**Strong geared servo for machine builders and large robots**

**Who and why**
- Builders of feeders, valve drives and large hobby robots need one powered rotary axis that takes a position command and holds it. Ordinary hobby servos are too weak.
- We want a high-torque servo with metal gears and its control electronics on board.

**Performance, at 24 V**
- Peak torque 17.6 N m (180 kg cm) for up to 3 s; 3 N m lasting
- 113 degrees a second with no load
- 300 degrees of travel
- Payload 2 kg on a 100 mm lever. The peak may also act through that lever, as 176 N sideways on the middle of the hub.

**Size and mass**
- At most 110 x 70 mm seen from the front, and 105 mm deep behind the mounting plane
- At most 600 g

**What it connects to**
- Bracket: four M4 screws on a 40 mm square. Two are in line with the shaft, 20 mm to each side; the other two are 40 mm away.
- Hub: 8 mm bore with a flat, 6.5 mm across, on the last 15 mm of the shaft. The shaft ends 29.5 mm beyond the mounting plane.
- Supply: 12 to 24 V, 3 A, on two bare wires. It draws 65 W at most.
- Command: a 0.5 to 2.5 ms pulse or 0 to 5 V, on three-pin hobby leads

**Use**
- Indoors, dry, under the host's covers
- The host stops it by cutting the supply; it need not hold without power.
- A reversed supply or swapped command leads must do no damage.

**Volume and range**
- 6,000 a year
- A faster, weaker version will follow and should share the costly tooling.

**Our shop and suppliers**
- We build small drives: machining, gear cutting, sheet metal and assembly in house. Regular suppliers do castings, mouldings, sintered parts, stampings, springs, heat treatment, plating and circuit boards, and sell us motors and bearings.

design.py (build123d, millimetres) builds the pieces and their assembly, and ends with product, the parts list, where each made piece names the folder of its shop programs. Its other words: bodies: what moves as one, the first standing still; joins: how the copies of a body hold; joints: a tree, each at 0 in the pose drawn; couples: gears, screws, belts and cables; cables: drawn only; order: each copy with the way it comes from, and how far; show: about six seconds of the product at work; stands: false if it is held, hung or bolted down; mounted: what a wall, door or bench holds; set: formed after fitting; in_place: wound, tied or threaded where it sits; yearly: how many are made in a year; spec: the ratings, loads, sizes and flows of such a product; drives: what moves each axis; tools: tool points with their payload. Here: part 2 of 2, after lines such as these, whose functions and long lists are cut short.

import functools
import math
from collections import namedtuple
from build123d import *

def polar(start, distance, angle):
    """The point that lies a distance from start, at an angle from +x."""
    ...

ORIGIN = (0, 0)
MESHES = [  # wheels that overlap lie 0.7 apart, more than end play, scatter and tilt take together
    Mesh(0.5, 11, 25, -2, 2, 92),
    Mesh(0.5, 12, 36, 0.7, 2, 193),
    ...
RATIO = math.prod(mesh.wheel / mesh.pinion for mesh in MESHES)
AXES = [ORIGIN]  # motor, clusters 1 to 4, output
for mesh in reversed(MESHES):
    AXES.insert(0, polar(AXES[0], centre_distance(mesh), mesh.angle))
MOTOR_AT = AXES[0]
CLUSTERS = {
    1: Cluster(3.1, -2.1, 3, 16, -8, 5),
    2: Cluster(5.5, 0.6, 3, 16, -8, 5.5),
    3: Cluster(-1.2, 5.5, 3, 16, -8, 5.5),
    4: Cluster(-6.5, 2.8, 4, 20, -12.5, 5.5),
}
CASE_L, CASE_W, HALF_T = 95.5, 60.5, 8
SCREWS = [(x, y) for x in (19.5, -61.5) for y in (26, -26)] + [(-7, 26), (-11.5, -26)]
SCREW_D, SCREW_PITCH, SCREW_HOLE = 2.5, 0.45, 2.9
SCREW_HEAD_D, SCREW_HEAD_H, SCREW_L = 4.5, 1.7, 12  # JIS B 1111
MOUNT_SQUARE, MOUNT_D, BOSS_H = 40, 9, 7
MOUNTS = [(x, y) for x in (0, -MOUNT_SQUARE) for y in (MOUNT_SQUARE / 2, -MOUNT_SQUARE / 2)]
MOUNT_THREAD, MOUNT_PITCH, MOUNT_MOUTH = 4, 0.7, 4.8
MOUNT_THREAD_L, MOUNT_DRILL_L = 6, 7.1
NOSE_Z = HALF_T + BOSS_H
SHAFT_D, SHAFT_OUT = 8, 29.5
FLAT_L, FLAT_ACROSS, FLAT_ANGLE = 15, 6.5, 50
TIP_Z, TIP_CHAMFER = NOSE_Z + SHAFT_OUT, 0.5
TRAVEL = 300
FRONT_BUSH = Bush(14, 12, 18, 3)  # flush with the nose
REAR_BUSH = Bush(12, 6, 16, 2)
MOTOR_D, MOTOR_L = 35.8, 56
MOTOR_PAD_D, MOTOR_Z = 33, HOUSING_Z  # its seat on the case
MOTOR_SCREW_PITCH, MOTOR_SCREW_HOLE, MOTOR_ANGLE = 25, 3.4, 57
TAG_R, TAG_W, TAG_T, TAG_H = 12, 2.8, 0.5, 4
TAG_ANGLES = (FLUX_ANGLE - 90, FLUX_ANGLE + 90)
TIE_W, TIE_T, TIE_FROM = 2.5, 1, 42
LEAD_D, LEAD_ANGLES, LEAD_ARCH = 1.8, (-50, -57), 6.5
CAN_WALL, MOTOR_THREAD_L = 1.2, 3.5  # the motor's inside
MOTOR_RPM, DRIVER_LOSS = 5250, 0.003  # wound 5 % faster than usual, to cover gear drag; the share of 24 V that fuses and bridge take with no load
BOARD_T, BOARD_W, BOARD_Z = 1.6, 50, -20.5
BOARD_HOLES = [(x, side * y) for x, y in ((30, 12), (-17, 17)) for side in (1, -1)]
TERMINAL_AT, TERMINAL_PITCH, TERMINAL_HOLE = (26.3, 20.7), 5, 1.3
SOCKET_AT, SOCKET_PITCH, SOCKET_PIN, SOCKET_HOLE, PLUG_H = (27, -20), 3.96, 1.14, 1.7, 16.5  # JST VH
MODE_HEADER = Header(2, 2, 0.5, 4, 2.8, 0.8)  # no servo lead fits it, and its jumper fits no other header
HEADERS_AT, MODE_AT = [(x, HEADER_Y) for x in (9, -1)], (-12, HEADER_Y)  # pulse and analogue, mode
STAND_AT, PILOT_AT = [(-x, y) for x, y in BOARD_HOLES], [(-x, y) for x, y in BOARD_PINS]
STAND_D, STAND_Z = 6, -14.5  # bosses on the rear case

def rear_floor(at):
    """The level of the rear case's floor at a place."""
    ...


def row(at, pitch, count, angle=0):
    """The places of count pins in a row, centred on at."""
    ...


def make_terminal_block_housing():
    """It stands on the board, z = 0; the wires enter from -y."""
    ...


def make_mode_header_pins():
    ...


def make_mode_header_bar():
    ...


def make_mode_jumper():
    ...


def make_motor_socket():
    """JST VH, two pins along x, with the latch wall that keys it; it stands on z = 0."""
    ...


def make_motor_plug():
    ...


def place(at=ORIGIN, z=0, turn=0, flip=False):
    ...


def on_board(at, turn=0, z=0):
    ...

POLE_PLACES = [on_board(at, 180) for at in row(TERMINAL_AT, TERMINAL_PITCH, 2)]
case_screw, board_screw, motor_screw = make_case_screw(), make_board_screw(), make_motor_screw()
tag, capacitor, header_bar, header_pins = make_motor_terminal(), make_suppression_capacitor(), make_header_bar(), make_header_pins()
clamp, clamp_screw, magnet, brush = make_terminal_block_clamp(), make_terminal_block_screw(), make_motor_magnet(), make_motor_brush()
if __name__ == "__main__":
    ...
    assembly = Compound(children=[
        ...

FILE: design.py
        *[on_board(at) * board_screw for at in BOARD_HOLES],  # Board screw
        on_board(TERMINAL_AT, 180) * make_terminal_block_housing(),  # Terminal block housing-1
        *[at * clamp for at in POLE_PLACES],  # Terminal block clamp
        *[at * clamp_screw for at in POLE_PLACES],  # Terminal block screw
        *[on_board(at) * header_bar for at in HEADERS_AT],  # Header bar
        *[on_board(at) * header_pins for at in HEADERS_AT],  # Header pins
        on_board(MODE_AT) * make_mode_header_bar(),  # Mode header bar-1
        on_board(MODE_AT) * make_mode_header_pins(),  # Mode header pins-1
        on_board(MODE_AT, z=MODE_HEADER.pitch) * make_mode_jumper(),  # Mode jumper-1
        on_board(SOCKET_AT, 90) * make_motor_socket(),  # Motor socket-1
        on_board(SOCKET_AT, 90) * make_motor_plug(),  # Motor plug-1
    ])


# ---------------------------------------------------------------- product

def world(at, z):
    """A point of the gearbox's frame, in the product's."""
    return list(place(at, z).position)


def copies(name, count):
    return [f"{name}-{k + 1}" for k in range(count)]


def made(folder, material, finish):
    return {"folder": folder, "material": material, "finish": finish}


def bought(name, material, finish, grams, **more):
    return {"bought": name, "material": material, "finish": finish, "grams": grams, **more}


def thread(male, d, pitch, at, z_from, z_to):
    return {"male": male, "d": d, "pitch": pitch, "from": [*at, z_from], "to": [*at, z_to]}


def iron_bush(bush, grams):
    return bought(f"flanged sintered bush {SHAFT_D} x {bush.d} x {bush.length}, flange {bush.flange} x {bush.flange_t}", "sintered iron SINT-B10, oil-soaked", "steel", grams)


def motor_lead(k, colour):
    """From the plug, under the cable tie and round the end of the can to its tag."""
    x, y = row(SOCKET_AT, SOCKET_PITCH, 2, -90)[k]
    on_can = polar(MOTOR_AT, (MOTOR_D + LEAD_D) / 2 + 0.1, LEAD_ANGLES[k])
    tag_at, tag_z = polar(MOTOR_AT, TAG_R, TAG_ANGLES[k]), MOTOR_Z - MOTOR_L - TAG_H
    middle, way = (Vector(*on_can) + Vector(*tag_at)) / 2, (Vector(*tag_at) - Vector(*on_can)).normalized()
    return {"d": LEAD_D, "finish": f"{colour} plastic", "through": [
        ["case", world((-x, y), BOARD_Z - BOARD_T - PLUG_H + 1), BACK],
        ["case", world(on_can, MOTOR_Z - TIE_FROM), BACK],
        ["case", world(on_can, tag_z), BACK],
        ["case", world((middle.X, middle.Y), tag_z - LEAD_ARCH), [way.X, 0, way.Y]],
        ["case", world(tag_at, tag_z), FRONT]]}


FRONT, BACK = [0, -1, 0], [0, 1, 0]
ORDINALS = ["First", "Second", "Third", "Fourth"]
PINIONS = ["Motor pinion-1"] + [f"{word} pinion-1" for word in ORDINALS]
WHEELS = [f"{word} wheel-1" for word in ORDINALS] + ["Output wheel-1"]
SHAFTS = ["rotor"] + [f"cluster {n}" for n in CLUSTERS] + ["output"]  # bodies and their joints, in the order of AXES
MOTOR = f"brushed DC motor 555 with flux ring, 24 V, {MOTOR_RPM} rpm, 0.8 A rated, stall 0.2 N m at 5 A"
SMALL_SCREW = bought(f"pan head screw M2.5x{SCREW_L}, cross recess, JIS B 1111, with thread lock patch", "steel", "nickel", 0.6,
                     threads=[thread(True, SCREW_D, SCREW_PITCH, ORIGIN, 0, -SCREW_L)])
THIN_PIN = bought("hardened dowel pin 3 m6 x 16, steel, ISO 8734", "hardened steel, 60 HRC", "ground steel", 0.89)
TERMINAL = "screw terminal block KF301-2P with wire guards, 5.0 mm pitch, 300 V, 12 A"
HEADER, SMALL_HEADER = "straight pin header, 3 pins on 2.54 mm, 3 A", "straight pin header, 2 pins on 2 mm, 2 A"
GEAR_STEEL, TOUGH_STEEL = "case-hardening steel 16MnCr5", "alloy steel 42CrMo4"
STATOR = ["Motor can-1", "Motor flux ring-1", "Motor end plate-1", *copies("Motor magnet", 2), *copies("Motor brush", 2), *copies("Motor terminal", 2)]
ROTOR = ["Motor shaft-1", "Motor armature-1", "Motor winding-1"]
TERMINAL_PARTS = ["Terminal block housing-1", *copies("Terminal block clamp", 2), *copies("Terminal block screw", 2)]
PINS = [*copies("Gear pin", 3), "Thick gear pin-1", *copies("Case dowel", 2), *copies("Board pin", 2)]

product = {
    "name": "High-torque metal-gear servo, 12 to 24 V, 180 kg cm",
    "yearly": 6000,
    "pieces": {
        "Rear case": {**made("rear_case", "aluminium A380", "aluminium"),
                      "threads": [thread(False, SCREW_D, SCREW_PITCH, at, 0, -HALF_T) for at in SCREWS]
                      + [thread(False, SCREW_D, SCREW_PITCH, at, STAND_Z, rear_floor(at)) for at in STAND_AT]},
        "Front case": {**made("front_case", "aluminium A380", "aluminium"),
                       "threads": [thread(False, MOUNT_THREAD, MOUNT_PITCH, at, NOSE_Z, NOSE_Z - MOUNT_THREAD_L) for at in MOUNTS]},
        "Output shaft": made("output_shaft", TOUGH_STEEL, "nickel"),
        "Output wheel": made("output_wheel", GEAR_STEEL, "steel"),
        "Motor pinion": made("motor_pinion", TOUGH_STEEL, "steel"),
        **{f"{word} pinion": {**made(f"{word.lower()}_pinion", GEAR_STEEL, "steel"), "set": True} for word in ORDINALS},
        **{f"{word} wheel": made(f"{word.lower()}_wheel", GEAR_STEEL, "steel") for word in ORDINALS},
        "Magnet holder": made("magnet_holder", "acetal (POM)", "white plastic"),
        "Carrier": made("carrier", "PA6-GF30", "black plastic"),
        "Control board": made("control_board", "FR4", "black plastic"),
        "Motor can": bought(MOTOR, "steel", "zinc steel", 69,
                            threads=[thread(False, 3, 0.5, (side * MOTOR_SCREW_PITCH / 2, 0), 0, -MOTOR_THREAD_L) for side in (1, -1)]),
        "Motor flux ring": bought(MOTOR, "steel", "tin", 17),
        "Motor end plate": bought(MOTOR, "steel", "zinc steel", 11),
        "Motor magnet": bought(MOTOR, "ferrite", "#3a3a3c plastic", 27),
        "Motor brush": bought(MOTOR, "carbon", "#2a2a2a plastic", 0.8),
        "Motor armature": bought(MOTOR, "electrical steel", "steel", 60),
        "Motor winding": bought(MOTOR, "copper", "copper", 28),
        "Motor shaft": bought(MOTOR, "steel", "steel", 4.2),
        "Motor terminal": bought(MOTOR, "brass", "brass", 0.1),  # its foot is nylon, and insulates it from the end plate
        "Suppression capacitor": bought("ceramic disc capacitor 100 nF 50 V", "ceramic", "#c98a3c plastic", 0.2),
        "Cable tie": bought("cable tie 2.5 x 160, nylon, 80 N", "pa66", "black plastic", 0.45, flexible=True),
        "Front bush": iron_bush(FRONT_BUSH, 10),
        "Rear bush": iron_bush(REAR_BUSH, 3.6),
        "Gear pin": THIN_PIN,
        "Board pin": THIN_PIN,
        "Thick gear pin": bought("hardened dowel pin 4 m6 x 20, steel, ISO 8734", "hardened steel, 60 HRC", "ground steel", 1.97),
        "Case dowel": bought("hardened dowel pin 3 m6 x 8, steel, ISO 8734", "hardened steel, 60 HRC", "ground steel", 0.44),
        "Thrust shim": bought("shim ring 3 x 6 x 0.5, steel, DIN 988", "steel strip, cold rolled", "steel", 0.08),
        "Large thrust shim": bought("shim ring 4 x 8 x 0.5, steel, DIN 988", "steel strip, cold rolled", "steel", 0.15),
        "Shaft shim": bought("shim ring 8 x 14 x 0.5, steel, DIN 988", "steel strip, cold rolled", "steel", 0.41),
        "Case screw": SMALL_SCREW,
        "Board screw": SMALL_SCREW,
        "Motor screw": bought("pan head screw M3x6, cross recess, ISO 7045, with thread lock patch", "steel", "zinc steel", 0.7,
                              threads=[thread(True, 3, 0.5, ORIGIN, 0, -6)]),
        "Sensor magnet": bought("encoder magnet 6 x 2.5, NdFeB N35H, magnetised across its diameter", "NdFeB", "nickel", 0.53),
        "Terminal block housing": bought(TERMINAL, "pa66", "#1478d2 plastic", 0.52),
        "Terminal block clamp": bought(TERMINAL, "brass, tinned", "tin", 0.42, threads=[thread(False, 2.5, 0.45, ORIGIN, 4.6, 5.8)]),
        "Terminal block screw": bought(TERMINAL, "zinc steel", "zinc steel", 0.2, threads=[thread(True, 2.5, 0.45, ORIGIN, 3.6, 7)]),
        "Header bar": bought(HEADER, "pbt", "black plastic", 0.06),
        "Header pins": bought(HEADER, "brass", "gold", 0.12),
        "Mode header bar": bought(SMALL_HEADER, "pbt", "black plastic", 0.02),
        "Mode header pins": bought(SMALL_HEADER, "brass", "gold", 0.04),
        "Mode jumper": bought("jumper 2 mm", "pbt", "black plastic", 0.06),  # with a bronze contact inside
        "Motor socket": bought("board socket JST VH B2P-VH, 2 poles, 10 A", "brass", "white plastic", 0.6),  # two brass pins in a nylon body
        "Motor plug": bought("cable plug JST VH VHR-2N, 2 poles, 10 A", "pa66", "white plastic", 0.7),
    },
    "bodies": {
        "case": ["Rear case-1"],
        "rotor": [*ROTOR, "Motor pinion-1"],
        **{SHAFTS[n]: [PINIONS[n], WHEELS[n - 1]] for n in CLUSTERS},
        "output": ["Output shaft-1", "Output wheel-1", "Magnet holder-1", "Sensor magnet-1"],
    },
    "joins": [
        *[[pin, "Rear case-1", "press"] for pin in PINS],
        ["Rear bush-1", "Rear case-1", "press"],
        ["Front bush-1", "Front case-1", "press"],
        ["Motor pinion-1", "Motor shaft-1", "press"],
        *[[PINIONS[n], WHEELS[n - 1], "stake"] for n in CLUSTERS],
        *[[copy, "Output shaft-1", "press"] for copy in ("Output wheel-1", "Magnet holder-1")],
        ["Sensor magnet-1", "Magnet holder-1", "press"],
        *[[copy, "Control board-1", "solder"] for copy in (*copies("Terminal block clamp", 2), *copies("Header pins", 2), "Mode header pins-1", "Motor socket-1")],
        *[[f"Suppression capacitor-{k}", other, "solder"] for k in (1, 2) for other in (f"Motor terminal-{k}", "Motor end plate-1")],
        *[[f"Header bar-{k}", f"Header pins-{k}", "press"] for k in (1, 2)],
        ["Motor plug-1", "Motor socket-1", "press"],  # spring contacts grip the pins, and its latch hooks on the socket's wall
        *[[copy, "Mode header pins-1", "press"] for copy in ("Mode header bar-1", "Mode jumper-1")],
        ["Cable tie-1", "Motor can-1", "tie"],  # the ratchet in its head keeps it tight
    ],
    # There is no hard stop: the controller ends the travel 30 degrees to each side of the angle sensor's zero.
    "joints": [{"name": "output", "type": "hinge", "on": "case", "moves": "output", "at": world(ORIGIN, 0), "axis": FRONT, "range": [-TRAVEL / 2, TRAVEL / 2]}]
    + [{"name": SHAFTS[n], "type": "hinge", "on": "case", "moves": SHAFTS[n], "at": world(AXES[n], 0), "axis": FRONT} for n in range(5)],
    "couples": [{"follows": SHAFTS[n], "drive": SHAFTS[n + 1], "ratio": -MESHES[n].wheel / MESHES[n].pinion, "between": [PINIONS[n], WHEELS[n]]} for n in (4, 3, 2, 1, 0)],
    # 264 : 1 at 60 %: 0.019 N m at the motor gives the lasting 3 N m, and 0.112 N m at the 2.84 A limit gives the peak.
    # The speed is that with no load, before gear drag; at 3 N m it is about 105 degrees a second.
    # At the peak the case-hardened flanks bear 2100 MPa at most, of 2400; at 3 N m 870, of 1500.
    "drives": [{"joint": "output", "by": ["Motor can-1", "Motor shaft-1"], "rated": 3, "peak": 17.6, "speed": int(6 * MOTOR_RPM * (1 - DRIVER_LOSS) / RATIO), "brake": False}],
    "tools": [{"on": "Output shaft-1", "at": world(ORIGIN, TIP_Z - FLAT_L / 2), "payload_kg": 2}],  # no arm is fitted; on one of 100 mm it asks 2 N m
    # Supply rail: 12 to 24 V, 3 A, from the host's switched supply at terminal J1, through fuse F1 and transistor Q1 to the bridge U2.
    # Q1 blocks a reversed supply, and lets braking current flow back to the source.
    # Logic rail: 5 V, 25 mA, from regulator U1, for controller U3, angle sensor U4 and the trimmer.
    # Motor: bridge U2, limited to 2.84 A and by U3's program to 60 W, through the resettable fuse F2 (holds 1 A, trips by 1.8 A), socket J2 and two leads of 0.5 mm2.
    # Angle sensor: U4 on the output axis, read by U3. Commands: 0 to 5 V at J4 with the jumper on J5, a pulse at J3 without it.
    # J3 and J4 have the same pin-out, so swapped leads do no harm; J5 has two pins on a finer pitch, and takes only its jumper.
    # The middle pins of J3 and J4 give 5 V through diode D6, which keeps a receiver's own supply off the logic rail and the bridge.
    # U3 also reads the motor's current, the rail's voltage and the bridge's fault line. It allows the peak for 3 s and then holds 0.8 A rms;
    # above 27 V, where the source takes nothing back, it shorts the motor, so that a load sinks slowly and the winding takes the heat.
    # U3 closes the position loop; its program goes in at pad TP4 and is not part of this design
    # There is no brake, fan or stop button; the host's stop cuts the supply.
    "cables": [motor_lead(0, "red"), motor_lead(1, "black")],
    "order": [
        {"put": ["Rear case-1"]},
        {"put": ["Rear bush-1"], "from": FRONT, "travel": 20},
        {"put": PINS, "from": FRONT, "travel": 30},  # the board pins are pressed in flush with the floor
        {"group": "motor", "steps": [
            {"put": STATOR + ROTOR},
            {"put": ["Motor pinion-1"], "from": FRONT, "travel": 10},
            {"put": copies("Suppression capacitor", 2), "from": BACK, "travel": 10}]},
        {"put": ["@motor"], "from": BACK, "travel": 25},
        {"put": copies("Motor screw", 2), "from": FRONT, "travel": 25},
        {"group": "output", "steps": [
            {"put": ["Output shaft-1"]},
            {"put": ["Output wheel-1"], "from": BACK, "travel": 25}]},
        {"put": ["Shaft shim-1"], "from": FRONT, "travel": 25},
        {"put": ["@output"], "from": FRONT, "travel": 30},
        {"put": ["Thrust shim-1", "Thrust shim-3", "Thrust shim-5", "Large thrust shim-1"], "from": FRONT, "travel": 55},
        *[step for n in (4, 1, 2, 3) for step in (
            {"group": SHAFTS[n], "steps": [
                {"put": [PINIONS[n]]},
                {"put": [WHEELS[n - 1]], "from": BACK if CLUSTERS[n].teeth_end > CLUSTERS[n].spigot_end else FRONT, "travel": 8}]},
            {"put": [f"@{SHAFTS[n]}"], "from": FRONT, "travel": 55})],
        {"put": ["Thrust shim-2", "Thrust shim-4", "Thrust shim-6", "Large thrust shim-2", "Shaft shim-2"], "from": FRONT, "travel": 45},
        # Teeth and pins get 4 g of lithium grease before the case is closed; it is not drawn
        {"group": "front", "steps": [{"put": ["Front case-1"]}, {"put": ["Front bush-1"], "from": BACK, "travel": 20}]},
        {"put": ["@front"], "from": FRONT, "travel": 50},
        {"put": copies("Case screw", 6), "from": FRONT, "travel": 55},
        {"group": "magnet", "steps": [{"put": ["Magnet holder-1"]}, {"put": ["Sensor magnet-1"], "from": BACK, "travel": 5}]},
        {"put": ["@magnet"], "from": BACK, "travel": 65},
        {"put": ["Carrier-1"], "from": BACK, "travel": 65},
        {"group": "board", "steps": [
            {"put": ["Control board-1"]},
            {"put": TERMINAL_PARTS, "from": BACK, "travel": 10},
            {"put": [*copies("Header bar", 2), *copies("Header pins", 2), "Mode header bar-1", "Mode header pins-1", "Motor socket-1"], "from": BACK, "travel": 20},
            {"put": ["Mode jumper-1"], "from": BACK, "travel": 15}]},
        {"put": ["@board"], "from": BACK, "travel": 60},
        {"put": copies("Board screw", 4), "from": BACK, "travel": 70},
        {"put": ["Motor plug-1"], "from": BACK, "travel": 50},  # it comes on the leads, which are soldered to the motor's tags
        {"put": ["Cable tie-1"], "in_place": "tied"},
    ],
    "show": [
        {"move": {"output": TRAVEL / 2}, "seconds": 1.5},
        {"move": {"output": -TRAVEL / 2}, "seconds": 3},
        {"move": {"output": 0}, "seconds": 1.5},
    ],
    "stands": False,
    "mounted": ["Front case-1"],
    "spec": {
        "size": [CASE_L, None, None], "grams": 530, "volts": 24, "watts": 65,
        "loads": [{"joint": "output", "newton_metres": 17.6},
                  {"on": "Output shaft-1", "newtons": 176, "way": [0, 0, -1], "at": world(ORIGIN, TIP_Z - FLAT_L / 2)}],  # the peak on a 100 mm arm
        "mates": [["Front case-1", f"holes {MOUNT_SQUARE}"], ["Front case-1", "M4"]],
    },
}
